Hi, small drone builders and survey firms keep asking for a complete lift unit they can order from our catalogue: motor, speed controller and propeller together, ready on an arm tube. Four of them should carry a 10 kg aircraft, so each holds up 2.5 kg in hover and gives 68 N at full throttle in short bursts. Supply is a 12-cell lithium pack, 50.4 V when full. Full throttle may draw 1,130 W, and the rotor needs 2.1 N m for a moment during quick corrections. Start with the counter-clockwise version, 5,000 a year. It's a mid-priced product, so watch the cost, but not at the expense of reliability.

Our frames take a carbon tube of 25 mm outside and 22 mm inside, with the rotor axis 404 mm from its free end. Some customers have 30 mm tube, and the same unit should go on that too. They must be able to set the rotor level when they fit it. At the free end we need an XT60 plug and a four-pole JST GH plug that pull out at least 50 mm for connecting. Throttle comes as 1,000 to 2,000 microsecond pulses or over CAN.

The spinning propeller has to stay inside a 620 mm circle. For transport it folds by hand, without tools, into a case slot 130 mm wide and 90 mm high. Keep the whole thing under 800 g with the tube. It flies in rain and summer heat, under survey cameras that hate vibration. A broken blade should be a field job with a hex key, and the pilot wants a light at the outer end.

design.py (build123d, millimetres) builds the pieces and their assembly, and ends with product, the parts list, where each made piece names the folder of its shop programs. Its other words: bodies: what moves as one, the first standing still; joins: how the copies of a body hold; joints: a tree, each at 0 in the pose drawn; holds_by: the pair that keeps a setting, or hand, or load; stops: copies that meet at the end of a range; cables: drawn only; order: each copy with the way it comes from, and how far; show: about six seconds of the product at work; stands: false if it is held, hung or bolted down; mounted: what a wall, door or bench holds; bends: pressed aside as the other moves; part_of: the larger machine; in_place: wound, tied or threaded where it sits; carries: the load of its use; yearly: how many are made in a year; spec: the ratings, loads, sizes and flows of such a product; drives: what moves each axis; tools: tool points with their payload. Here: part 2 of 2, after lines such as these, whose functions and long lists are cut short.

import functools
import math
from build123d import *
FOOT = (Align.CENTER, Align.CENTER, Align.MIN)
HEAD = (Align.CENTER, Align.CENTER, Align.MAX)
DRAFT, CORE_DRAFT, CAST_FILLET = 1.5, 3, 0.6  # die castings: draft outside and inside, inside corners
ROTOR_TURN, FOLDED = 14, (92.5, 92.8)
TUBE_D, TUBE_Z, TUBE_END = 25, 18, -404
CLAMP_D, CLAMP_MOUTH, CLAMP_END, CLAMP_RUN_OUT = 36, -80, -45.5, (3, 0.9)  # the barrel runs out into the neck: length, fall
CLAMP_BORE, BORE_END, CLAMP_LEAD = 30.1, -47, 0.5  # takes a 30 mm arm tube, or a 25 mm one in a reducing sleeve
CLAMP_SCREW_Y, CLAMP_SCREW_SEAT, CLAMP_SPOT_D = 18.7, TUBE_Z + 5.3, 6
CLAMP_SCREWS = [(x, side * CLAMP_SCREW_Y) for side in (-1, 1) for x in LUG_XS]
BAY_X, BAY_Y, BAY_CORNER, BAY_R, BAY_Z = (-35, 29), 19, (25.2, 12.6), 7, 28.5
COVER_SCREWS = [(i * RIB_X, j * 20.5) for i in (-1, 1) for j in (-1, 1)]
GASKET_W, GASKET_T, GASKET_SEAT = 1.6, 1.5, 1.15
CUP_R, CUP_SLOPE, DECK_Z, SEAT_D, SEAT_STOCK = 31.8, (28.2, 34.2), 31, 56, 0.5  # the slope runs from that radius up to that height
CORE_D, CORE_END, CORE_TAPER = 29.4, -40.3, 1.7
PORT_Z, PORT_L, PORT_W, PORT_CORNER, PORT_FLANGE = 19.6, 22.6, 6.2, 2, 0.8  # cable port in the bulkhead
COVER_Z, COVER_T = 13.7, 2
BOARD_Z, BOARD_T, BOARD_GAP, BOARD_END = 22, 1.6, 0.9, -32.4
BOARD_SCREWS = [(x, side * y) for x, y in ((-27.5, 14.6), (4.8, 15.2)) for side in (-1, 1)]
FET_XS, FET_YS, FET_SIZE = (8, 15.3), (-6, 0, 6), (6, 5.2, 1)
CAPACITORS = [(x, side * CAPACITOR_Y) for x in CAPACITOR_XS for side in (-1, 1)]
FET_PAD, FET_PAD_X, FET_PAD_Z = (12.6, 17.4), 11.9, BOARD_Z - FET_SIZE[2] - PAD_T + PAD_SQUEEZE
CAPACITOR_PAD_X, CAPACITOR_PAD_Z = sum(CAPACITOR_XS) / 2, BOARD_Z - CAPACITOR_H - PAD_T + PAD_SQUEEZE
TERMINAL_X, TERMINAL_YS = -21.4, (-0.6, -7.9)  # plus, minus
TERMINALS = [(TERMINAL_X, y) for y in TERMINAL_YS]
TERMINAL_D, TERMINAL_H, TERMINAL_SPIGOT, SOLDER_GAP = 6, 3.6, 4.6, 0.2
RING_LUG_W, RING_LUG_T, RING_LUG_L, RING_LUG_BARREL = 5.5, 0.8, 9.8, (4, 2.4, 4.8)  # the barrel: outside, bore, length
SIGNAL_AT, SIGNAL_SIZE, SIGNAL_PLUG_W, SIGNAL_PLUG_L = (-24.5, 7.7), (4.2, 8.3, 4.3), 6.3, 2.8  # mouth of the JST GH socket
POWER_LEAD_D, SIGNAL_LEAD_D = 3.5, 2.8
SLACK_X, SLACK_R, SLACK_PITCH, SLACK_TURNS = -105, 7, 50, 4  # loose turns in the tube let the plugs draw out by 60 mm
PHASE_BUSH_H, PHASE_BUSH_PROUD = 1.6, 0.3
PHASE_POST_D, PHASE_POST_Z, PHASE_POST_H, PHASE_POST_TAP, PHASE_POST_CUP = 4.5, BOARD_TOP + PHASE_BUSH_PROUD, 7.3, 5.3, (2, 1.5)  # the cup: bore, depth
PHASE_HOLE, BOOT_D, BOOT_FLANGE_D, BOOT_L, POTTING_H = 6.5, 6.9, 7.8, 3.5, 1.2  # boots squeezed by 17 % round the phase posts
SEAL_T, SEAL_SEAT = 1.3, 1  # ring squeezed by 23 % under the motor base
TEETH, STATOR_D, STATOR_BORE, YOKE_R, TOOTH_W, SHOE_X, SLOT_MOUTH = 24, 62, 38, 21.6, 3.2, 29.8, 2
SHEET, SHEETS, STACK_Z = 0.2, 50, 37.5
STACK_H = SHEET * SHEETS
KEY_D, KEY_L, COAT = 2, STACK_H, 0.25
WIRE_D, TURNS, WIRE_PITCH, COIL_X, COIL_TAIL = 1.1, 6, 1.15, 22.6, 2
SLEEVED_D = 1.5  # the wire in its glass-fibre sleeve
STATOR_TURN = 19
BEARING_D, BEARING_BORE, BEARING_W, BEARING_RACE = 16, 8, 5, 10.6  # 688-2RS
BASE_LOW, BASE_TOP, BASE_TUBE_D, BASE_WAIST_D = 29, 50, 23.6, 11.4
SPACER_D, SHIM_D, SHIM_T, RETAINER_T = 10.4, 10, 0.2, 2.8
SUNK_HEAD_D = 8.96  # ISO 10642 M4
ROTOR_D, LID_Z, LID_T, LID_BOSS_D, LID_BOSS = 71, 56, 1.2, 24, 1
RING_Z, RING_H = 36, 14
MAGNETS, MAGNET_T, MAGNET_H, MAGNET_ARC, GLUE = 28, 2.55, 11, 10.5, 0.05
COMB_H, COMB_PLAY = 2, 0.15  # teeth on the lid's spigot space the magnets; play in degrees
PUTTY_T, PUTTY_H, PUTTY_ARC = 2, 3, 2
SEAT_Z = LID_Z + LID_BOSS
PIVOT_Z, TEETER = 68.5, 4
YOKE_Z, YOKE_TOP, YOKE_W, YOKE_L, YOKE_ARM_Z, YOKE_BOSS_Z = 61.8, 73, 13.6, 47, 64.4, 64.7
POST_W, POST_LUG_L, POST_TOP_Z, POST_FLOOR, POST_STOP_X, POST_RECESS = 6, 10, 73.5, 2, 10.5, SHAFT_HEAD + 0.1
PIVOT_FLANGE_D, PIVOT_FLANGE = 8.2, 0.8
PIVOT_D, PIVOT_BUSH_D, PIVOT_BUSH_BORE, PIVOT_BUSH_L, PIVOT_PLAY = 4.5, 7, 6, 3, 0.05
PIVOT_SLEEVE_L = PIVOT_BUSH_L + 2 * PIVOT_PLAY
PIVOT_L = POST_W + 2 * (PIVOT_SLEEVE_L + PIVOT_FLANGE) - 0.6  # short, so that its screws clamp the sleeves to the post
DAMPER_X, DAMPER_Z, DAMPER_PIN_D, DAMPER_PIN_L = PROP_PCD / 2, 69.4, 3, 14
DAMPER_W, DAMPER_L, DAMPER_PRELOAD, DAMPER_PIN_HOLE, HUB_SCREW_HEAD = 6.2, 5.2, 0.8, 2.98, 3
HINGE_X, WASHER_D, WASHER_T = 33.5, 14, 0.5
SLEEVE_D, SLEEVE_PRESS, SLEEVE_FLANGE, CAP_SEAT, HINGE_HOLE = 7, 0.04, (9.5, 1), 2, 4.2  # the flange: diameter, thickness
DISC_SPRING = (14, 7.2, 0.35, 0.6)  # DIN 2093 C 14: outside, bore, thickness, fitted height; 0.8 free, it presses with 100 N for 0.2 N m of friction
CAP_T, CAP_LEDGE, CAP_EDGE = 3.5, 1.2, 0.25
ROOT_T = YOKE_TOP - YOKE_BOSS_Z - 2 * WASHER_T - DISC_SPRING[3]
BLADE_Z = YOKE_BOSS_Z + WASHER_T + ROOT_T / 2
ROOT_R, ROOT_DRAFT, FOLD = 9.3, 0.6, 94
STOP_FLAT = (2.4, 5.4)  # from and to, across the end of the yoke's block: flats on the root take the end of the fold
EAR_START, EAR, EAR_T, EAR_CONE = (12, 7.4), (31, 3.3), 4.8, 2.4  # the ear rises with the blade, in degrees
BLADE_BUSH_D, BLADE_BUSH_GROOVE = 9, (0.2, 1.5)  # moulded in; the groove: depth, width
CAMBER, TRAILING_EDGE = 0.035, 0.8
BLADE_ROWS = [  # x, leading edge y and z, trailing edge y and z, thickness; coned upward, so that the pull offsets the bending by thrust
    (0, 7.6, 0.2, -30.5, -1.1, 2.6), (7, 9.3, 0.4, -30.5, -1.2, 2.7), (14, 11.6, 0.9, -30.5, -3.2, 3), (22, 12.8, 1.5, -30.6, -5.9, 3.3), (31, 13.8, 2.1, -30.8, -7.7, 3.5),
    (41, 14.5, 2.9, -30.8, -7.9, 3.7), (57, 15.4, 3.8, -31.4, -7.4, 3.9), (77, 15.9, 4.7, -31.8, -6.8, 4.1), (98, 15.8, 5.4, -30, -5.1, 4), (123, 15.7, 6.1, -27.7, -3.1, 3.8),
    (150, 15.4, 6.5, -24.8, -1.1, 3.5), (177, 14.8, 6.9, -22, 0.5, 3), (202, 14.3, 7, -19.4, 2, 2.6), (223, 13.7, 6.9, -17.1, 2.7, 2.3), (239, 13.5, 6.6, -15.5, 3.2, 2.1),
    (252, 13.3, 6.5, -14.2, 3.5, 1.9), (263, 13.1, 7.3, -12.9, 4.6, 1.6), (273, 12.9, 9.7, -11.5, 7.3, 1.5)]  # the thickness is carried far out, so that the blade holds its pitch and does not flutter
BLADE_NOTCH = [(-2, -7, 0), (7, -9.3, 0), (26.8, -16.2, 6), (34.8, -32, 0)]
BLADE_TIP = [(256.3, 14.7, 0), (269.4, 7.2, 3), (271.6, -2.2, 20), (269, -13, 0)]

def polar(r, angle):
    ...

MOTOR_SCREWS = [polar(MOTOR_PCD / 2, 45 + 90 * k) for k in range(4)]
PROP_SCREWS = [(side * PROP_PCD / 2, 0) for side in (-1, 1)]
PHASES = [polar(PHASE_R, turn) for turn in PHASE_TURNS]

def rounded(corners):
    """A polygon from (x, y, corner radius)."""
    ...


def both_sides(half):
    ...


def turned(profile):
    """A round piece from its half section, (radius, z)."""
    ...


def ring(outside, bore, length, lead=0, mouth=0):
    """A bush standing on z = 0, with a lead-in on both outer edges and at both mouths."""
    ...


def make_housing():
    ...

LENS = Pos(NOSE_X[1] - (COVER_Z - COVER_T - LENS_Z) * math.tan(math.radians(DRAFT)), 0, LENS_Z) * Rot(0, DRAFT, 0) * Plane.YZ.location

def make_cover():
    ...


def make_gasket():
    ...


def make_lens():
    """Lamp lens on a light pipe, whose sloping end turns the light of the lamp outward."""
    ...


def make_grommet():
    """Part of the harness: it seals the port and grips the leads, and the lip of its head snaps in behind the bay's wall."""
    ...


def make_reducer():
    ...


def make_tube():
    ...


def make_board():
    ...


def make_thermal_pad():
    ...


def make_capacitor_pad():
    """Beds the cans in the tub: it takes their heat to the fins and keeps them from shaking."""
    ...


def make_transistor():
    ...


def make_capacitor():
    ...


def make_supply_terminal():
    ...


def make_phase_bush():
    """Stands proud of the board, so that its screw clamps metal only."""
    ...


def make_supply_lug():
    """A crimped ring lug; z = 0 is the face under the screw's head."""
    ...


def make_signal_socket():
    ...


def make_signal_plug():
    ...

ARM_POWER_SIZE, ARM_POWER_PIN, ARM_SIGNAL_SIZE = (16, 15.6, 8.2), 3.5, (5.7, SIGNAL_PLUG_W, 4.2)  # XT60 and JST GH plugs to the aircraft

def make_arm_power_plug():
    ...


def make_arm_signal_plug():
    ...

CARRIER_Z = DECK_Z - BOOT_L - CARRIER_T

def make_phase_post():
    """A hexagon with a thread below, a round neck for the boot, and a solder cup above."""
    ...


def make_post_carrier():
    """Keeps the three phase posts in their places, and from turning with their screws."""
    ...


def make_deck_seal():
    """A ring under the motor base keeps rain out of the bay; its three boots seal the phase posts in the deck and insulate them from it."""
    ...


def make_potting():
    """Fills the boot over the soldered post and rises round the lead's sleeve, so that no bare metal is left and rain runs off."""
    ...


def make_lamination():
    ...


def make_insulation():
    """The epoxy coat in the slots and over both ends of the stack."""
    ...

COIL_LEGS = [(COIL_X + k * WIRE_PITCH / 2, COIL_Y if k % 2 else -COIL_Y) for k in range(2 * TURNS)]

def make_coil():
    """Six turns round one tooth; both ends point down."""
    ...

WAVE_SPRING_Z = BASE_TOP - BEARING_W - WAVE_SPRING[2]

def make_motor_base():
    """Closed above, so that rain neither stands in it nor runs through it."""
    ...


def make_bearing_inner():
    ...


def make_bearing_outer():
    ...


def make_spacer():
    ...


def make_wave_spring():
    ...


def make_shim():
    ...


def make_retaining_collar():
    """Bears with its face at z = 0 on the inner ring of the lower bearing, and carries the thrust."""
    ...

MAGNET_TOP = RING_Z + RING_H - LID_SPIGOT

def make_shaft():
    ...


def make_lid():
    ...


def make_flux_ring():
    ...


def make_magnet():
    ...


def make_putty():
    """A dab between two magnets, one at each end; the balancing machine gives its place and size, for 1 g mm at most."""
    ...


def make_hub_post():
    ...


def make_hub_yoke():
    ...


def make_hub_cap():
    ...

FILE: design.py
def make_pivot_bush():
    """Runs dry on its sleeve; its ends guide the yoke between the post and the sleeve's flange."""
    return ring(PIVOT_BUSH_D + 0.04, PIVOT_BUSH_BORE, PIVOT_BUSH_L, 0.2)


def pivot_sleeve_profile():
    """From the underside of its flange."""
    bore, r, flange, length, c = PIVOT_D / 2, PIVOT_BUSH_BORE / 2 - 0.02, PIVOT_FLANGE_D / 2, PIVOT_SLEEVE_L, 0.1
    return [(bore, -length), (r - c, -length), (r, 3 * c - length), (r, 0), (flange, 0), (flange, PIVOT_FLANGE - 2 * c), (flange - 2 * c, PIVOT_FLANGE), (bore, PIVOT_FLANGE)]


def make_pivot_sleeve():
    """The journal of the rocking hub, clamped against the post so that nothing moves in the aluminium."""
    return turned(pivot_sleeve_profile())


PIVOT_PIN = (PIVOT_D - 0.03, 3, PIVOT_L, 0.3)  # outside, M3 thread, length, lead-in


def make_pivot_pin():
    return ring(*PIVOT_PIN)


DAMPER_FOOT = SEAT_Z + POST_FLOOR + HUB_SCREW_HEAD - DAMPER_PRELOAD - DAMPER_Z


def make_damper():
    """A rubber block that hangs on its pin and stands on the head of a hub screw, squeezed by 3 to 21 % over the whole teeter."""
    with BuildPart() as damper:
        with BuildSketch():
            with Locations((0, DAMPER_FOOT)):
                RectangleRounded(DAMPER_W, POST_TOP_Z - DAMPER_Z - DAMPER_FOOT, 0.6, align=(Align.CENTER, Align.MIN))
            Circle(DAMPER_PIN_D / 2, mode=Mode.SUBTRACT)
        extrude(amount=DAMPER_L)
    return damper.part


def hinge_sleeve_profile():
    """From the top of its flange. It is 0.05 short of the floor of its seat, so that the screw draws the cap onto the yoke and then seats on the sleeve."""
    (flange, thick), seat, r, c = SLEEVE_FLANGE, (SLEEVE_D + SLEEVE_PRESS) / 2, SLEEVE_D / 2 - 0.015, 0.3
    boss, top = YOKE_BOSS_Z - YOKE_Z, YOKE_TOP + CAP_SEAT - YOKE_Z - 0.05
    return [(4 / 2, top), (r - c, top), (r, top - c), (r, boss), (seat, boss - c), (seat, 0), (flange / 2, 0), (flange / 2, c - thick), (flange / 2 - c, -thick), (4 / 2, -thick)]


def make_hinge_sleeve():
    """Pressed into the yoke from below and tapped M4: it carries the blade in double shear."""
    return turned(hinge_sleeve_profile())


def make_hinge_spring():
    outside, bore, thick, height = DISC_SPRING
    return turned([(outside / 2, 0), (outside / 2, thick), (bore / 2, height), (bore / 2, height - thick)])


def blade_bush_profile():
    r, bore, end, (depth, width), c = BLADE_BUSH_D / 2, SLEEVE_D / 2 + 0.015, ROOT_T / 2, BLADE_BUSH_GROOVE, 0.2
    half = [(r - depth, width / 2), (r, width / 2), (r, end), (bore + c, end), (bore, end - c)]
    return half + [(x, -z) for x, z in reversed(half)]


def make_blade_bush():
    return turned(blade_bush_profile())


def make_friction_washer():
    return ring(WASHER_D, SLEEVE_D + 0.1, WASHER_T)


def camber_point(row, t):
    """y and z on the middle line of a blade section, from t = 0 at the leading edge to 1 at the trailing edge."""
    x, nose_y, nose_z, tail_y, tail_z, _ = row
    rise = CAMBER * min(1, 0.3 + x / 45) * (nose_y - tail_y) * 4 * t * (1 - t)
    return nose_y + (tail_y - nose_y) * t, nose_z + (tail_z - nose_z) * t + rise


def blade_section(row):
    """A four-digit aerofoil with a blunt trailing edge."""
    sides = []
    for way in (1, -1):
        side = []
        for k in range(10):
            t = 1 - math.cos(k * math.pi / 18)
            shape = 5 * (0.2969 * math.sqrt(t) - 0.126 * t - 0.3516 * t**2 + 0.2843 * t**3 - 0.1036 * t**4)
            y, z = camber_point(row, t)
            side.append(Vector(row[0], y, z + way * (shape * (row[5] - 0.55 * TRAILING_EDGE) + TRAILING_EDGE / 2 * t**0.4)))
        sides.append(side)
    points = sides[0][::-1] + sides[1][1:]
    return Face(Wire([Edge.make_spline(points, parameters=list(range(len(points)))), Edge.make_line(points[-1], points[0])]))


def root_plan():
    """The eye, a flat on each side that meets the yoke at the end of the fold, and the pointed ear."""
    c, s = polar(1, 180 - FOLD)
    block = HINGE_X - YOKE_L / 2
    flat = [(block * c + along * s, block * s - along * c, 0) for along in STOP_FLAT]
    with BuildSketch() as plan:
        Circle(ROOT_R)
        add(rounded(both_sides([(*polar(ROOT_R - 0.1, 100), 0), *flat, (*EAR_START, 20), (*EAR, 1.5)])))
    return plan.sketch


@functools.cache
def blade_with_bush():
    """The room that blade and bush take in the mould."""
    with BuildPart() as blade:
        loft([blade_section(row) for row in BLADE_ROWS])
        extrude(rounded(BLADE_NOTCH + [(BLADE_NOTCH[-1][0], -40, 0), (BLADE_NOTCH[0][0], -40, 0)]), 20, both=True, mode=Mode.SUBTRACT)
        extrude(rounded(BLADE_TIP + [(285, -20, 0), (285, 20, 0)]), 20, both=True, mode=Mode.SUBTRACT)
        # Flat root with its ear, and the thicker eye round the bush
        with BuildPart():
            extrude(root_plan(), ROOT_T / 2 + 1, both=True, taper=ROOT_DRAFT)
            for way in (1, -1):
                split(bisect_by=Plane((0, 0, way * EAR_T / 2), z_dir=(0, 0, -way)).rotated((0, -EAR_CONE, 0)))
        eye = [(0, ROOT_T / 2), (WASHER_D / 2 + 0.3, ROOT_T / 2), (ROOT_R - 0.2, EAR_T / 2 - 0.4)]
        add(turned(eye + [(r, -z) for r, z in reversed(eye)]))
    return blade.part


def make_blade():
    with BuildPart() as blade:
        add(blade_with_bush())
        add(make_blade_bush(), mode=Mode.SUBTRACT)
        Hole(BLADE_BUSH_D / 2 - BLADE_BUSH_GROOVE[0])
    return blade.part


# Standard parts


def screw(d, length, head, height, key, domed=False):
    with BuildPart() as piece:
        Cylinder(d / 2, length, align=HEAD)
        chamfer(piece.edges().sort_by(Axis.Z)[0], 0.12 * d)
        if domed:
            with BuildSketch(Plane.XZ):
                with BuildLine():
                    Polyline((0.2 * head, height), (0, height), (0, 0), (head / 2, 0), (head / 2, 0.15 * height))
                    RadiusArc((head / 2, 0.15 * height), (0.2 * head, height), -0.6 * head)
                make_face()
            revolve(axis=Axis.Z)
        else:
            Cylinder(head / 2, height, align=FOOT)
            chamfer(piece.edges().sort_by(Axis.Z)[-1], 0.08 * d)
        with BuildSketch(Plane.XY.offset(height)):
            RegularPolygon(key / 2, 6, major_radius=False)
        extrude(amount=-0.55 * height, mode=Mode.SUBTRACT)
    return piece.part


def cap_screw(d, length):
    """ISO 4762"""
    head, key = {2.5: (4.5, 2), 3: (5.5, 2.5), 4: (7, 3)}[d]
    return screw(d, length, head, d, key)


def button_screw(d, length):
    """ISO 7380"""
    return screw(d, length, 1.9 * d, 0.55 * d, {3: 2, 4: 2.5}[d], domed=True)


def sunk_screw(length):
    """ISO 10642 M4; z = 0 is the top of its head."""
    with BuildPart() as piece:
        add(turned([(0, -length), (1.5, -length), (2, 0.5 - length), (2, 2 - SUNK_HEAD_D / 2), (SUNK_HEAD_D / 2, 0), (0, 0)]))
        with BuildSketch():
            RegularPolygon(2.5 / 2, 6, major_radius=False)
        extrude(amount=-1.5, mode=Mode.SUBTRACT)
    return piece.part


def dowel(d, length):
    """ISO 2338"""
    with BuildPart() as pin:
        Cylinder(d / 2, length, align=FOOT)
        chamfer(pin.edges().filter_by(GeomType.CIRCLE), 0.1 * d)
    return pin.part


# Places
ALONG = Plane.YZ.location  # a piece's z along the tube
ACROSS = Rot(90, 0, 0)  # a piece's z across the hub bar, toward -y
DOWN = Rot(180, 0, 0)
STATOR = Rot(0, 0, STATOR_TURN)
HUB = Rot(0, 0, ROTOR_TURN)
HINGES = [HUB * Pos(side * HINGE_X, 0, 0) for side in (-1, 1)]
CHEEKS = [HUB * Rot(0, 0, turn) * Pos(0, 0, PIVOT_Z) * ACROSS for turn in (0, 180)]
DAMPERS = [HUB * Pos(side * DAMPER_X, 0, DAMPER_Z) * ACROSS for side in (-1, 1)]
BEARING_ZS = (BASE_LOW, BASE_TOP - BEARING_W)
RING_LUG_Z = BOARD_Z - TERMINAL_H - RING_LUG_T
DABS = [HUB * Rot(0, 0, turn + 180 / MAGNETS) * Pos(0, 0, z) for turn, z in ((0, MAGNET_TOP - MAGNET_H), (180, MAGNET_TOP - COMB_H - PUTTY_H - 1))]
ARM_POWER_AT = (TUBE_END + ARM_POWER_SIZE[0] + 1, 0, TUBE_Z - 4.5)
ARM_SIGNAL_AT = (TUBE_END + ARM_POWER_SIZE[0] / 2, 0, ARM_POWER_AT[2] + (ARM_POWER_SIZE[2] + ARM_SIGNAL_SIZE[2]) / 2)

if __name__ == "__main__":
    lamination, coil, magnet, blade = make_lamination(), make_coil(), make_magnet(), make_blade()
    transistor, capacitor, terminal, lug = make_transistor(), make_capacitor(), make_supply_terminal(), make_supply_lug()
    phase_bush, phase_post, potting, putty = make_phase_bush(), make_phase_post(), make_potting(), make_putty()
    inner, outer, pivot_bush, pivot_sleeve, damper = make_bearing_inner(), make_bearing_outer(), make_pivot_bush(), make_pivot_sleeve(), make_damper()
    sleeve, washer, hinge_spring, blade_bush, damper_pin = make_hinge_sleeve(), make_friction_washer(), make_hinge_spring(), make_blade_bush(), dowel(DAMPER_PIN_D, DAMPER_PIN_L)
    clamp_screw, small_screw, hinge_screw, hub_screw, phase_screw = cap_screw(3, 12), cap_screw(2.5, 6), cap_screw(4, 10), cap_screw(3, 8), cap_screw(3, 8)
    motor_screw, pivot_screw, lug_screw = button_screw(4, 10), button_screw(3, 5), button_screw(3, 6)
    assembly = Compound(children=[
        Pos(TUBE_END, 0, TUBE_Z) * ALONG * make_tube(),  # Arm tube-1
        Pos(ARM_POWER_AT) * make_arm_power_plug(),  # Arm power plug-1
        Pos(ARM_SIGNAL_AT) * make_arm_signal_plug(),  # Arm signal plug-1
        Pos(CLAMP_MOUTH, 0, TUBE_Z) * ALONG * make_reducer(),  # Reducing sleeve-1
        make_housing(),  # Housing-1
        *[Pos(x, y, CLAMP_SCREW_SEAT) * clamp_screw for x, y in CLAMP_SCREWS],  # Clamp screw
        Pos(CORE_END, 0, PORT_Z) * ALONG * make_grommet(),  # Grommet-1
        Pos(0, 0, COVER_Z - (GASKET_T - GASKET_SEAT) / 2) * make_gasket(),  # Gasket-1
        make_cover(),  # Cover-1
        *[Pos(x, y, COVER_Z - COVER_T) * DOWN * small_screw for x, y in COVER_SCREWS],  # Cover screw
        LENS * make_lens(),  # Lamp lens-1
        Pos(FET_PAD_X, 0, FET_PAD_Z) * make_thermal_pad(),  # Thermal pad-1
        Pos(CAPACITOR_PAD_X, 0, CAPACITOR_PAD_Z) * make_capacitor_pad(),  # Capacitor pad-1
        Pos(0, 0, BOARD_Z) * make_board(),  # Controller board-1
        *[Pos(x, y, BOARD_Z) * DOWN * small_screw for x, y in BOARD_SCREWS],  # Board screw
        *[Pos(x, y, BOARD_Z) * transistor for y in FET_YS for x in FET_XS],  # Transistor
        *[Pos(x, y, BOARD_Z) * DOWN * capacitor for x, y in CAPACITORS],  # Bulk capacitor
        *[Pos(x, y, BOARD_Z) * terminal for x, y in TERMINALS],  # Supply terminal
        *[Pos(x, y, RING_LUG_Z) * lug for x, y in TERMINALS],  # Supply lug
        *[Pos(x, y, RING_LUG_Z) * DOWN * lug_screw for x, y in TERMINALS],  # Supply screw
        Pos(*SIGNAL_AT, BOARD_Z) * DOWN * make_signal_socket(),  # Signal socket-1
        Pos(*SIGNAL_AT, BOARD_Z) * DOWN * make_signal_plug(),  # Signal plug-1
        *[Pos(x, y, BOARD_Z) * phase_bush for x, y in PHASES],  # Phase bush
        *[Pos(x, y, BOARD_Z - PHASE_BUSH_H) * DOWN * phase_screw for x, y in PHASES],  # Phase screw
        *[Pos(x, y, PHASE_POST_Z) * phase_post for x, y in PHASES],  # Phase post
        *[Pos(x, y, PHASE_POST_Z + PHASE_POST_H) * potting for x, y in PHASES],  # Post potting
        Pos(0, 0, CARRIER_Z) * make_post_carrier(),  # Post carrier-1
        Pos(0, 0, DECK_Z) * make_deck_seal(),  # Deck seal-1
        Pos(0, 0, DECK_Z) * make_motor_base(),  # Motor base-1
        *[Pos(x, y, BAY_Z) * DOWN * motor_screw for x, y in MOTOR_SCREWS],  # Motor screw
        *[Pos(0, 0, STACK_Z + k * SHEET) * STATOR * lamination for k in range(SHEETS)],  # Lamination
        STATOR * Pos(STATOR_BORE / 2, 0, STACK_Z + STACK_H - KEY_L) * dowel(KEY_D, KEY_L),  # Stator key-1
        Pos(0, 0, STACK_Z) * STATOR * make_insulation(),  # Slot insulation-1
        *[Pos(0, 0, STACK_Z) * STATOR * Rot(0, 0, k * 360 / TEETH) * coil for k in range(TEETH)],  # Coil
        *[Pos(0, 0, z) * outer for z in BEARING_ZS],  # Bearing outer ring
        *[Pos(0, 0, z) * inner for z in BEARING_ZS],  # Bearing inner ring
        Pos(0, 0, BASE_LOW + BEARING_W) * make_spacer(),  # Bearing spacer-1
        Pos(0, 0, WAVE_SPRING_Z) * make_wave_spring(),  # Wave spring-1
        Pos(0, 0, BASE_TOP) * make_shim(),  # Shim-1
        Pos(0, 0, SEAT_Z) * make_shaft(),  # Shaft-1
        Pos(0, 0, BASE_LOW) * DOWN * make_retaining_collar(),  # Retaining collar-1
        Pos(0, 0, BASE_LOW - RETAINER_T) * DOWN * sunk_screw(10),  # Retaining screw-1
        Pos(0, 0, LID_Z) * HUB * make_lid(),  # Rotor lid-1
        Pos(0, 0, RING_Z) * make_flux_ring(),  # Flux ring-1
        *[Pos(0, 0, MAGNET_TOP - MAGNET_H) * HUB * Rot(0, 0, k * 360 / MAGNETS) * magnet for k in range(MAGNETS)],  # Magnet
        *[place * putty for place in DABS],  # Balancing putty
        Pos(0, 0, SEAT_Z) * HUB * make_hub_post(),  # Hub post-1
        *[HUB * Pos(x, y, SEAT_Z + POST_FLOOR) * hub_screw for x, y in PROP_SCREWS],  # Hub screw
        Pos(0, 0, YOKE_Z) * HUB * make_hub_yoke(),  # Hub yoke-1
        Pos(0, 0, YOKE_TOP) * HUB * make_hub_cap(),  # Hub cap-1
        *[place * Pos(0, 0, POST_W / 2 + PIVOT_PLAY) * pivot_bush for place in CHEEKS],  # Pivot bush
        *[place * Pos(0, 0, POST_W / 2 + PIVOT_SLEEVE_L) * pivot_sleeve for place in CHEEKS],  # Pivot sleeve
        CHEEKS[0] * Pos(0, 0, -PIVOT_L / 2) * make_pivot_pin(),  # Pivot pin-1
        *[place * Pos(0, 0, POST_W / 2 + PIVOT_SLEEVE_L + PIVOT_FLANGE) * pivot_screw for place in CHEEKS],  # Pivot screw
        *[place * Pos(0, 0, -DAMPER_PIN_L / 2) * damper_pin for place in DAMPERS],  # Damper pin
        *[place * Pos(0, 0, -DAMPER_L / 2) * damper for place in DAMPERS],  # Damper
        *[place * Pos(0, 0, YOKE_Z) * sleeve for place in HINGES],  # Hinge sleeve
        *[place * Pos(0, 0, z) * washer for place in HINGES for z in (YOKE_BOSS_Z, BLADE_Z + ROOT_T / 2)],  # Friction washer
        *[place * Pos(0, 0, BLADE_Z) * Rot(0, 0, turn) * blade for place, turn in zip(HINGES, (180 - FOLDED[0], FOLDED[1]))],  # Blade
        *[place * Pos(0, 0, BLADE_Z) * blade_bush for place in HINGES],  # Blade bush
        *[place * Pos(0, 0, YOKE_TOP - DISC_SPRING[3]) * hinge_spring for place in HINGES],  # Hinge spring
        *[place * Pos(0, 0, YOKE_TOP + CAP_T) * hinge_screw for place in HINGES],  # Hinge screw
    ])


def copies(name, count, first=1):
    return [f"{name}-{k}" for k in range(first, first + count)]


def put(names, way, travel):
    return {"put": [names] if isinstance(names, str) else names, "from": list(way), "travel": travel}


UP, UNDER, INBOARD = (0, 0, 1), (0, 0, -1), (-1, 0, 0)
FRONT, BACK = (*polar(1, ROTOR_TURN - 90), 0), (*polar(1, ROTOR_TURN + 90), 0)
HINGE_AT = [(*polar(side * HINGE_X, ROTOR_TURN), BLADE_Z) for side in (-1, 1)]
CAST, ANODISED, GREY_ANODISED = "#3b3c40 paint", "#1c1c1f anodised aluminium", "#2b2c2f anodised aluminium"
POWER_Z, SIGNAL_Z = RING_LUG_Z + RING_LUG_BARREL[0] / 2, BOARD_Z - SIGNAL_SIZE[2] / 2

# Winding AabBCc: for each phase its teeth in the order that the current takes. Every link is sleeved, laced to the coils and varnished with them.
WINDING = [(-3, -2, 4, 3, 9, 10, 16, 15), (0, -1, 5, 6, 12, 11, 17, 18), (1, 2, 8, 7, 13, 14, 20, 19)]
TAIL_Z, LINK_Z, CROSSING_Z, PASSING_R = STACK_Z - COIL_TAIL, DECK_Z + 2, DECK_Z + 3.6, 22.8
LANES = [(21.1, CROSSING_Z), (21.1, LINK_Z), (24.4, LINK_Z), (26.1, LINK_Z)]  # radius and height; the long links take them in turn, so that no two meet
PAIR_LANE = (28.2, DECK_Z + 2.6)  # the short links between neighbours
LONG_LINKS = sorted(sorted(pair) for teeth in WINDING for pair in zip(teeth[1::2], teeth[2::2]))


def coil_end(tooth, outer):
    """Radius and angle of a coil's inner or outer end."""
    x, y = COIL_LEGS[-outer]
    return math.hypot(x, y), STATOR_TURN + tooth * 360 / TEETH + math.degrees(math.atan2(y, x))


def sleeved_wire(*through):
    return {"d": SLEEVED_D, "finish": "#b02a30 paint", "through": [["pod", list(at), list(way)] for at, way in through]}


def link(start, end, lane):
    """From one coil's end, round under the stator toward the higher teeth, to another's. To reach the second lane it drops past the first; to reach the fourth it steps over the third, between two coils."""
    radius, z = lane
    first, last = start[1] + 5, end[1] - 5
    count = 2 + int((last - first) // 12)
    turns = [first + (last - first) * k / (count - 1) for k in range(count)]
    points = [((*polar(radius, turn), z), (*polar(1, turn + 90), 0)) for turn in turns]
    if lane == LANES[3]:
        out, back = (((*polar(LANES[2][0], turn), CROSSING_Z), (*polar(way, turn), 0)) for turn, way in ((start[1], 1), (end[1], -1)))
        points = [out, *points, back]
    if lane == LANES[1]:
        out, back = (((*polar(PASSING_R, turn), z + 0.6), way) for turn, way in ((start[1], UNDER), (end[1], UP)))
        points = [out, *points, back]
    return sleeved_wire(((*polar(*start), TAIL_Z), UNDER), *points, ((*polar(*end), TAIL_Z), UP))


def slack(turn):
    """A lead's loose turns in the tube, eased in and out."""
    count, swirl = 4 * SLACK_TURNS, 2 * math.pi * SLACK_R / SLACK_PITCH
    points = []
    for k in range(count + 1):
        y, z = polar(SLACK_R, turn + 90 * k)
        way = INBOARD if k in (0, count) else (-1, *polar(swirl, turn + 90 * k + 90))
        points.append(["arm", [SLACK_X - (k + (k > 0) + (k == count)) * SLACK_PITCH / 4, y, TUBE_Z + z], way])
    return points

# Supply: 12S lithium polymer, 44.4 V (50.4 V full), 6 A in hover, 26 A at full thrust and 31 A for a moment, from the XT60 plug by two 14 AWG leads and ring lugs to the 50 A terminals J1 and J6.
# Bus: four hybrid capacitors, 480 uF and 18 A of ripple in all, against 6 A in hover and 16 A at full thrust.
# Rails on the board: 12 V 0.3 A from U2 for the gate drivers and the lamp; 3.3 V 0.1 A from the step-down converter U3 for the processor, the shunt amplifier and the CAN transceiver.
# Motor: bridge Q1 to Q6 (100 V, 4 milliohm), 40 A peak, by three screwed posts and phase leads to the star-wound coils. No brake and no encoder: the angle comes from the phase voltages.
# Sensors on the board: a shunt between bridge and capacitors, which sees the phase current in every pulse; bus and phase voltage; thermistor. Throttle by pulse width or CAN on the four-core lead to J2.
# Stop: no button. The bridge shuts off on disarm, on loss of signal, and when the battery is unplugged.
# Protection: no fuse, as on any lift unit. A comparator ends each pulse at 40 A; the processor cuts back on over-heat and on the winding's I2t, and cuts the bridge on a stall; D1 clips surges.
CABLES = [
    *[{"d": POWER_LEAD_D, "finish": finish, "through": [
        ["pod", [TERMINAL_X - RING_LUG_L, y, POWER_Z], INBOARD], ["pod", [CORE_END - PORT_FLANGE - 1, y, PORT_Z], INBOARD],
        *slack(turn), ["arm", [ARM_POWER_AT[0], end, ARM_POWER_AT[2]], INBOARD]]}
      for y, turn, end, finish in zip(TERMINAL_YS, (330, 210), (3.6, -3.6), ("red rubber", "black rubber"))],
    {"d": SIGNAL_LEAD_D, "finish": "grey rubber", "through": [
        ["pod", [SIGNAL_AT[0] - SIGNAL_PLUG_L, SIGNAL_AT[1], SIGNAL_Z], INBOARD], ["pod", [BAY_X[0] + 2, SIGNAL_AT[1], PORT_Z], INBOARD], ["pod", [CORE_END - PORT_FLANGE - 1, SIGNAL_AT[1], PORT_Z], INBOARD],
        *slack(90), ["arm", list(ARM_SIGNAL_AT), INBOARD]]},
    *[sleeved_wire(((*polar(*coil_end(teeth[0], False)), TAIL_Z), UNDER), ((*at, DECK_Z + SEAL_SEAT + POTTING_H), UNDER), ((*at, PHASE_POST_Z + PHASE_POST_H - PHASE_POST_CUP[1]), UNDER))
      for teeth, at in zip(WINDING, PHASES)],
    *[link(coil_end(min(pair), True), coil_end(max(pair), True), PAIR_LANE) for teeth in WINDING for pair in zip(teeth[::2], teeth[1::2])],
    *[link(coil_end(a, False), coil_end(b, False), LANES[k % len(LANES)]) for k, (a, b) in enumerate(LONG_LINKS)],
    *[link(*[coil_end(tooth, False) for tooth in sorted((teeth[-1], WINDING[1][-1]))], lane) for teeth, lane in zip(WINDING[::2], LANES[1:3])],  # star point
]


def tapped(d, pitch, start, end):
    return [{"male": False, "d": d, "pitch": pitch, "from": [0, 0, start], "to": [0, 0, end]}]


STACK = copies("Lamination", SHEETS)
SOLDERED = [*copies("Transistor", 6), *copies("Bulk capacitor", len(CAPACITORS)), *copies("Supply terminal", 2), *copies("Phase bush", 3), "Signal socket-1"]

product = {
    "name": "12S drone arm propulsion module",
    "yearly": 5000,
    "part_of": "multirotor drone",
    "stands": False,
    "mounted": ["Arm tube-1"],
    "pieces": {
        "Arm tube": {"bought": "carbon fibre tube 25 x 22, 3K twill, outside within 0.05", "material": "carbon fibre", "finish": "#19191b plastic", "grams": 61},
        "Arm power plug": {"bought": "XT60 plug 60 A", "finish": "yellow plastic", "grams": 4},  # 60 A is its peak rating; its steady rating is 30 A
        "Arm signal plug": {"bought": "JST GH plug, 4 poles", "finish": "white plastic", "grams": 0.3},
        "Reducing sleeve": {"folder": "reducing_sleeve", "material": "aluminium 6061-T6", "finish": ANODISED},
        "Housing": {"folder": "housing", "material": "aluminium A380", "finish": CAST},
        "Clamp screw": {"bought": "ISO4762 M3x12", "finish": "stainless steel"},  # 0.6 N m, crosswise: 1 kN each
        "Grommet": {"folder": "grommet", "material": "rubber EPDM", "finish": "black rubber"},
        "Gasket": {"folder": "gasket", "material": "silicone", "finish": "#b5482e rubber"},
        "Cover": {"folder": "cover", "material": "aluminium A380", "finish": CAST},
        "Cover screw": {"bought": "ISO4762 M2.5x6", "finish": "stainless steel"},
        "Lamp lens": {"folder": "lamp_lens", "material": "PC", "finish": "translucent white plastic"},
        "Thermal pad": {"folder": "thermal_pad", "material": "silicone", "finish": "#7fa6c9 rubber"},
        "Capacitor pad": {"folder": "capacitor_pad", "material": "silicone", "finish": "#7fa6c9 rubber"},
        "Controller board": {"folder": "controller_board", "material": "FR4", "finish": "green plastic"},
        "Board screw": {"bought": "ISO4762 M2.5x6", "finish": "stainless steel"},
        "Transistor": {"bought": "MOSFET BSC040N10NS5 100 V 100 A", "finish": "black plastic", "grams": 0.1},
        "Bulk capacitor": {"bought": "hybrid electrolytic capacitor 120 uF 63 V, 10 x 12.5, high ripple 4.6 A", "finish": "aluminium", "grams": 1.6},
        "Supply terminal": {"bought": "solder-in screw terminal M3, 50 A", "material": "brass", "finish": "tin", "grams": 0.8, "threads": tapped(3, 0.5, -TERMINAL_H, BOARD_T)},
        "Supply lug": {"bought": "crimp ring lug M3 for 14 AWG", "material": "copper", "finish": "tin", "grams": 0.5},
        "Supply screw": {"bought": "ISO7380 M3x6", "finish": "stainless steel"},
        "Signal socket": {"bought": "JST GH board socket, 4 poles", "finish": "white plastic", "grams": 0.2},
        "Signal plug": {"bought": "JST GH plug, 4 poles, board end", "finish": "white plastic", "grams": 0.2},
        "Phase bush": {"bought": "solder-in through terminal for M3, 50 A", "material": "brass", "finish": "tin", "grams": 0.4},
        "Phase screw": {"bought": "ISO4762 M3x8", "finish": "stainless steel"},
        "Phase post": {"bought": "solder cup terminal M3, hexagon 4.5, 50 A", "material": "brass", "finish": "tin", "grams": 0.7, "threads": tapped(3, 0.5, 0, PHASE_POST_TAP)},
        "Post potting": {"bought": "neutral-cure silicone sealant", "material": "silicone", "finish": "black rubber", "grams": 0.02},
        "Post carrier": {"folder": "post_carrier", "material": "PBT-GF30 V0", "finish": "black plastic"},
        "Deck seal": {"folder": "deck_seal", "material": "silicone", "finish": "black rubber"},
        "Motor base": {"folder": "motor_base", "material": "aluminium 6061-T6", "finish": ANODISED},
        "Motor screw": {"bought": "ISO7380 M4x10", "finish": "stainless steel"},
        "Lamination": {"folder": "lamination", "material": "electrical steel M270-35A", "finish": "steel"},
        "Stator key": {"bought": "ISO2338 2x10"},
        "Slot insulation": {"bought": "epoxy resin, class H insulating coat 0.25 mm", "material": "epoxy resin", "finish": "#42171b plastic", "grams": 3},
        "Coil": {"folder": "coil", "material": "copper", "finish": "#b02a30 paint"},  # enamelled wire, class 180; a phase is wound in one length
        "Bearing outer ring": {"bought": "BEARING 688"},  # the sealed kind, 2RS
        "Bearing inner ring": {"bought": "BEARING 688"},
        "Bearing spacer": {"folder": "bearing_spacer", "material": "brass C360", "finish": "brass"},
        "Wave spring": {"bought": "wave spring washer for a 16 mm bearing, strip 0.25, 1.4 free, 30 N at 1.0", "material": "stainless spring steel 301", "finish": "stainless steel", "grams": 0.16},
        "Shim": {"bought": "shim washer 8 x 10 x 0.2", "material": "stainless steel", "finish": "stainless steel", "grams": 0.05},
        "Shaft": {"folder": "shaft", "material": "stainless steel 420", "finish": "stainless steel"},
        "Retaining collar": {"folder": "retaining_collar", "material": "stainless steel 303", "finish": "stainless steel"},
        "Retaining screw": {"bought": "ISO10642 M4x10", "finish": "stainless steel"},
        "Rotor lid": {"folder": "rotor_lid", "material": "aluminium 7075-T6", "finish": ANODISED},
        "Flux ring": {"folder": "flux_ring", "material": "mild steel S235", "finish": CAST},
        "Magnet": {"bought": "NdFeB arc magnet N45SH, 11 x 6.2 x 2.55", "material": "NdFeB", "finish": "nickel", "grams": 1.26},  # half face north and half south, in turn
        "Balancing putty": {"bought": "epoxy balancing putty", "material": "epoxy resin", "finish": "#3a62b0 plastic", "grams": 0.015},
        "Hub post": {"folder": "hub_post", "material": "aluminium 6061-T6", "finish": ANODISED},
        "Hub screw": {"bought": "ISO4762 M3x8", "finish": "blackened steel"},
        "Hub yoke": {"folder": "hub_yoke", "material": "aluminium 7075-T6", "finish": GREY_ANODISED},
        "Hub cap": {"folder": "hub_cap", "material": "aluminium 7075-T6", "finish": GREY_ANODISED},
        "Pivot bush": {"bought": "self-lubricating polymer plain bearing 6 x 7 x 3", "material": "bearing polymer", "finish": "#303030 plastic", "grams": 0.05},
        "Pivot sleeve": {"folder": "pivot_sleeve", "material": "stainless steel 303", "finish": "stainless steel"},
        "Pivot pin": {"folder": "pivot_pin", "material": "stainless steel 303", "finish": "stainless steel"},
        "Pivot screw": {"bought": "ISO7380 M3x5", "finish": "stainless steel"},
        "Damper pin": {"bought": "ISO2338 3x14", "finish": "stainless steel"},
        "Damper": {"folder": "damper", "material": "rubber EPDM", "finish": "black rubber"},
        "Hinge sleeve": {"folder": "hinge_sleeve", "material": "stainless steel 303", "finish": "stainless steel"},
        "Friction washer": {"bought": "acetal washer 7 x 14 x 0.5", "material": "acetal (POM)", "finish": "#303030 plastic", "grams": 0.08},
        # The two blades are paired by their moments, within 2 g mm
        "Blade": {"folder": "blade", "material": "PA6-GF30", "finish": "#434548 plastic"},
        "Blade bush": {"folder": "blade_bush", "material": "brass C360", "finish": "brass"},
        "Hinge spring": {"bought": "disc spring DIN 2093 C 14, 14 x 7.2 x 0.35", "material": "spring steel", "finish": "blackened steel", "grams": 0.3},
        "Hinge screw": {"bought": "ISO4762 M4x10", "finish": "stainless steel"},  # 2 N m
    },
    "bodies": {
        "arm": ["Arm tube-1", "Arm power plug-1", "Arm signal plug-1"],
        "pod": ["Housing-1", "Reducing sleeve-1", *copies("Clamp screw", 4), "Grommet-1", "Gasket-1", "Cover-1", *copies("Cover screw", 4), "Lamp lens-1", "Thermal pad-1", "Capacitor pad-1",
                "Controller board-1", *copies("Board screw", 4), *SOLDERED, *copies("Supply lug", 2), *copies("Supply screw", 2), "Signal plug-1",
                *copies("Phase screw", 3), *copies("Phase post", 3), *copies("Post potting", 3), "Post carrier-1", "Deck seal-1", "Motor base-1", *copies("Motor screw", 4), *STACK, "Stator key-1",
                "Slot insulation-1", *copies("Coil", TEETH), *copies("Bearing outer ring", 2), "Wave spring-1"],
        "rotor": ["Rotor lid-1", "Flux ring-1", *copies("Magnet", MAGNETS), *copies("Balancing putty", 2), "Shaft-1", *copies("Bearing inner ring", 2), "Bearing spacer-1", "Shim-1",
                  "Retaining collar-1", "Retaining screw-1", "Hub post-1", *copies("Hub screw", 2), "Pivot pin-1", *copies("Pivot sleeve", 2), *copies("Pivot screw", 2)],
        "hub": ["Hub yoke-1", "Hub cap-1", *copies("Pivot bush", 2), *copies("Damper pin", 2), *copies("Damper", 2), *copies("Hinge sleeve", 2), *copies("Friction washer", 4),
                *copies("Hinge spring", 2), *copies("Hinge screw", 2)],
        "left blade": ["Blade-1", "Blade bush-1"],
        "right blade": ["Blade-2", "Blade bush-2"],
    },
    # Every screw is set with thread locker
    "joins": [
        ["Arm power plug-1", "Arm tube-1", "rests"], ["Arm signal plug-1", "Arm power plug-1", "rests"],  # they hang on their leads until the aircraft takes them
        ["Reducing sleeve-1", "Housing-1", "clamp"],
        ["Grommet-1", "Housing-1", "press"], ["Lamp lens-1", "Cover-1", "glue"],
        *[[pad, "Cover-1", "glue"] for pad in ("Thermal pad-1", "Capacitor pad-1")],
        *[[part, "Controller board-1", "solder"] for part in SOLDERED],
        ["Signal plug-1", "Signal socket-1", "press"],
        *[[post, holder, "press"] for post in copies("Phase post", 3) for holder in ("Deck seal-1", "Post carrier-1")],
        *[[potting, post, "glue"] for potting, post in zip(copies("Post potting", 3), copies("Phase post", 3))],
        *[[lower, upper, "glue"] for lower, upper in zip(STACK, STACK[1:])], *[[sheet, "Motor base-1", "glue"] for sheet in STACK],
        ["Stator key-1", "Motor base-1", "glue"], ["Slot insulation-1", STACK[-1], "glue"],  # the coat is fused to every sheet
        *[[coil, "Slot insulation-1", "glue"] for coil in copies("Coil", TEETH)],  # wound tight and varnished
        ["Bearing outer ring-1", "Motor base-1", "glue"],
        ["Shaft-1", "Rotor lid-1", "press"], ["Flux ring-1", "Rotor lid-1", "press"],  # both with retaining compound
        *[[part, "Flux ring-1", "glue"] for part in (*copies("Magnet", MAGNETS), *copies("Balancing putty", 2))],
        *[[part, "Hub yoke-1", "press"] for part in (*copies("Pivot bush", 2), *copies("Damper pin", 2), *copies("Hinge sleeve", 2))],
        *[[blade, bush, "overmould"] for blade, bush in zip(copies("Blade", 2), copies("Blade bush", 2))],
    ],
    "joints": [
        # The roll is set once to level the motor, and the clamp screws lock it; the leads would not bear endless turns
        {"name": "clamp roll", "type": "hinge", "on": "arm", "moves": "pod", "at": [(CLAMP_MOUTH + BORE_END) / 2, 0, TUBE_Z], "axis": [1, 0, 0], "holds_by": ["Reducing sleeve-1", "Arm tube-1"]},
        {"name": "rotor", "type": "hinge", "on": "pod", "moves": "rotor", "at": [0, 0, STACK_Z + STACK_H / 2], "axis": UP},
        {"name": "teeter", "type": "hinge", "on": "rotor", "moves": "hub", "at": [0, 0, PIVOT_Z], "axis": BACK, "range": [-TEETER, TEETER], "holds_by": ["Damper-1", "Hub screw-1"]},
        {"name": "left fold", "type": "hinge", "on": "hub", "moves": "left blade", "at": HINGE_AT[0], "axis": UP, "range": [FOLDED[0] - FOLD, FOLDED[0] + FOLD], "holds_by": ["Friction washer-2", "Blade-1"]},
        {"name": "right fold", "type": "hinge", "on": "hub", "moves": "right blade", "at": HINGE_AT[1], "axis": UNDER, "range": [FOLDED[1] - FOLD, FOLDED[1] + FOLD], "holds_by": ["Friction washer-4", "Blade-2"]},
    ],
    "stops": [
        *[{"joint": "teeter", "at": end, "between": ["Hub yoke-1", "Hub post-1"]} for end in (-TEETER, TEETER)],
        *[{"joint": joint, "at": flying + way * FOLD, "between": [blade, "Hub yoke-1"]} for joint, blade, flying in zip(("left fold", "right fold"), copies("Blade", 2), FOLDED) for way in (-1, 1)],
    ],
    "bends": [[damper, head] for damper, head in zip(copies("Damper", 2), copies("Hub screw", 2))],
    # 170 rpm/V and 0.056 N m/A; the controller's limits are 40 A, which gives 2.1 N m after iron and fan drag, and 5,200 rpm.
    # The propeller takes 0.68 N m at 2,970 rpm for 25 N in hover, and 1.85 N m at 4,890 rpm for 68 N, which is full throttle
    "drives": [{"joint": "rotor", "by": ["Coil-1", "Magnet-1"], "rated": 0.7, "peak": 2.1, "speed": 5200 * 6}],
    "tools": [{"on": "Hub cap-1", "at": [0, 0, YOKE_TOP + CAP_T], "payload_kg": 2.5}],
    "carries": [{"on": ["Hub yoke-1"], "newtons": 68, "way": UP}],
    "cables": CABLES,
    "order": [
        {"group": "rotor", "steps": [
            {"put": ["Rotor lid-1"]}, put("Shaft-1", UP, 35), put("Flux ring-1", UNDER, 25), put(copies("Magnet", MAGNETS), UNDER, 20),
            put(copies("Balancing putty", 2), UNDER, 20), put("Shim-1", UNDER, 25)]},
        {"group": "stator", "steps": [  # the sheets leave the die in line, and are baked into one pack on blades that stand in the slots
            {"put": STACK[:1]}, *[put(sheet, UP, 20) for sheet in STACK[1:]],
            {"put": ["Slot insulation-1"], "in_place": "poured"},  # a powder, fused on the hot stack
            *[{"put": copies("Coil", TEETH)[k::2], "in_place": "wound"} for k in (0, 1)]]},
        {"group": "motor", "steps": [
            {"put": ["Motor base-1"]}, put("Stator key-1", UP, 15), put("@stator", UP, 20),
            put(copies("Phase post", 3), UNDER, 15),  # soldered to the ends of the winding while these stand free
            put("Deck seal-1", UNDER, 15), {"put": copies("Post potting", 3), "in_place": "poured"},
            put(["Bearing outer ring-1", "Bearing inner ring-1"], UNDER, 10), put("Bearing spacer-1", UP, 20), put("Wave spring-1", UP, 10), put(["Bearing outer ring-2", "Bearing inner ring-2"], UP, 10),
            put("@rotor", UP, 30), put("Retaining collar-1", UNDER, 10), put("Retaining screw-1", UNDER, 15)]},
        {"group": "board", "steps": [{"put": ["Controller board-1"]}, put(SOLDERED, UNDER, 15)]},
        {"group": "cover", "steps": [
            {"put": ["Cover-1"]}, put("Lamp lens-1", (math.cos(math.radians(DRAFT)), 0, -math.sin(math.radians(DRAFT))), 15), put("Gasket-1", UP, 10), put(["Thermal pad-1", "Capacitor pad-1"], UP, 15)]},
        *[{"group": side, "steps": [{"put": [f"Blade-{k}"]}, put(f"Blade bush-{k}", UP, 10)]} for k, side in ((1, "left blade"), (2, "right blade"))],  # they leave the mould as one
        {"group": "propeller", "steps": [
            {"put": ["Hub yoke-1"]}, put("Pivot bush-1", FRONT, 10), put("Pivot bush-2", BACK, 10), put(copies("Damper", 2), UP, 15), put(copies("Damper pin", 2), FRONT, 20),
            put(copies("Hinge sleeve", 2), UNDER, 20), put(["Friction washer-1", "Friction washer-3"], UP, 15), put("@left blade", UP, 25), put("@right blade", UP, 25),
            put(["Friction washer-2", "Friction washer-4"], UP, 15), put(copies("Hinge spring", 2), UP, 10), put("Hub cap-1", UP, 15), put(copies("Hinge screw", 2), UP, 20)]},
        {"put": ["Housing-1"]}, put("@motor", UP, 20), put(copies("Motor screw", 4), UNDER, 35),
        put("Post carrier-1", UNDER, 25), put("@board", UNDER, 25), put([*copies("Board screw", 4), *copies("Phase screw", 3)], UNDER, 25),
        put(["Grommet-1", *copies("Supply lug", 2), "Signal plug-1"], INBOARD, 70),  # one harness, pushed straight down the clamp's bore
        put(copies("Supply screw", 2), UNDER, 20), put("@cover", UNDER, 20), put(copies("Cover screw", 4), UNDER, 20),
        put("Hub post-1", UP, 10), put(copies("Hub screw", 2), UP, 25),
        put("@propeller", UP, 25), put("Pivot sleeve-1", FRONT, 10), put("Pivot sleeve-2", BACK, 10), put("Pivot pin-1", FRONT, 20), put("Pivot screw-1", FRONT, 10), put("Pivot screw-2", BACK, 10),
        put("Reducing sleeve-1", INBOARD, 40), put("Arm tube-1", INBOARD, 40), put(copies("Clamp screw", 4), UP, 25),
        put("Arm power plug-1", INBOARD, 40), put("Arm signal plug-1", INBOARD, 20),  # they are on the leads, over which the tube slides
    ],
    "show": [
        {"move": {"left fold": FOLDED[0], "right fold": FOLDED[1]}, "seconds": 1.5},
        {"light": True, "seconds": 0.3},
        {"move": {"rotor": 360, "teeter": TEETER}, "seconds": 1.2},
        {"move": {"rotor": 1800, "teeter": -TEETER}, "seconds": 2, "steady": True},
        {"move": {"rotor": 2160, "teeter": 0}, "seconds": 1},
        {"move": {"left fold": 0, "right fold": 0}, "seconds": 1.2},
    ],
    "spec": {"grams": 620, "volts": 50.4, "watts": 1130, "loads": [{"joint": "rotor", "newton_metres": 2.1}]},
}
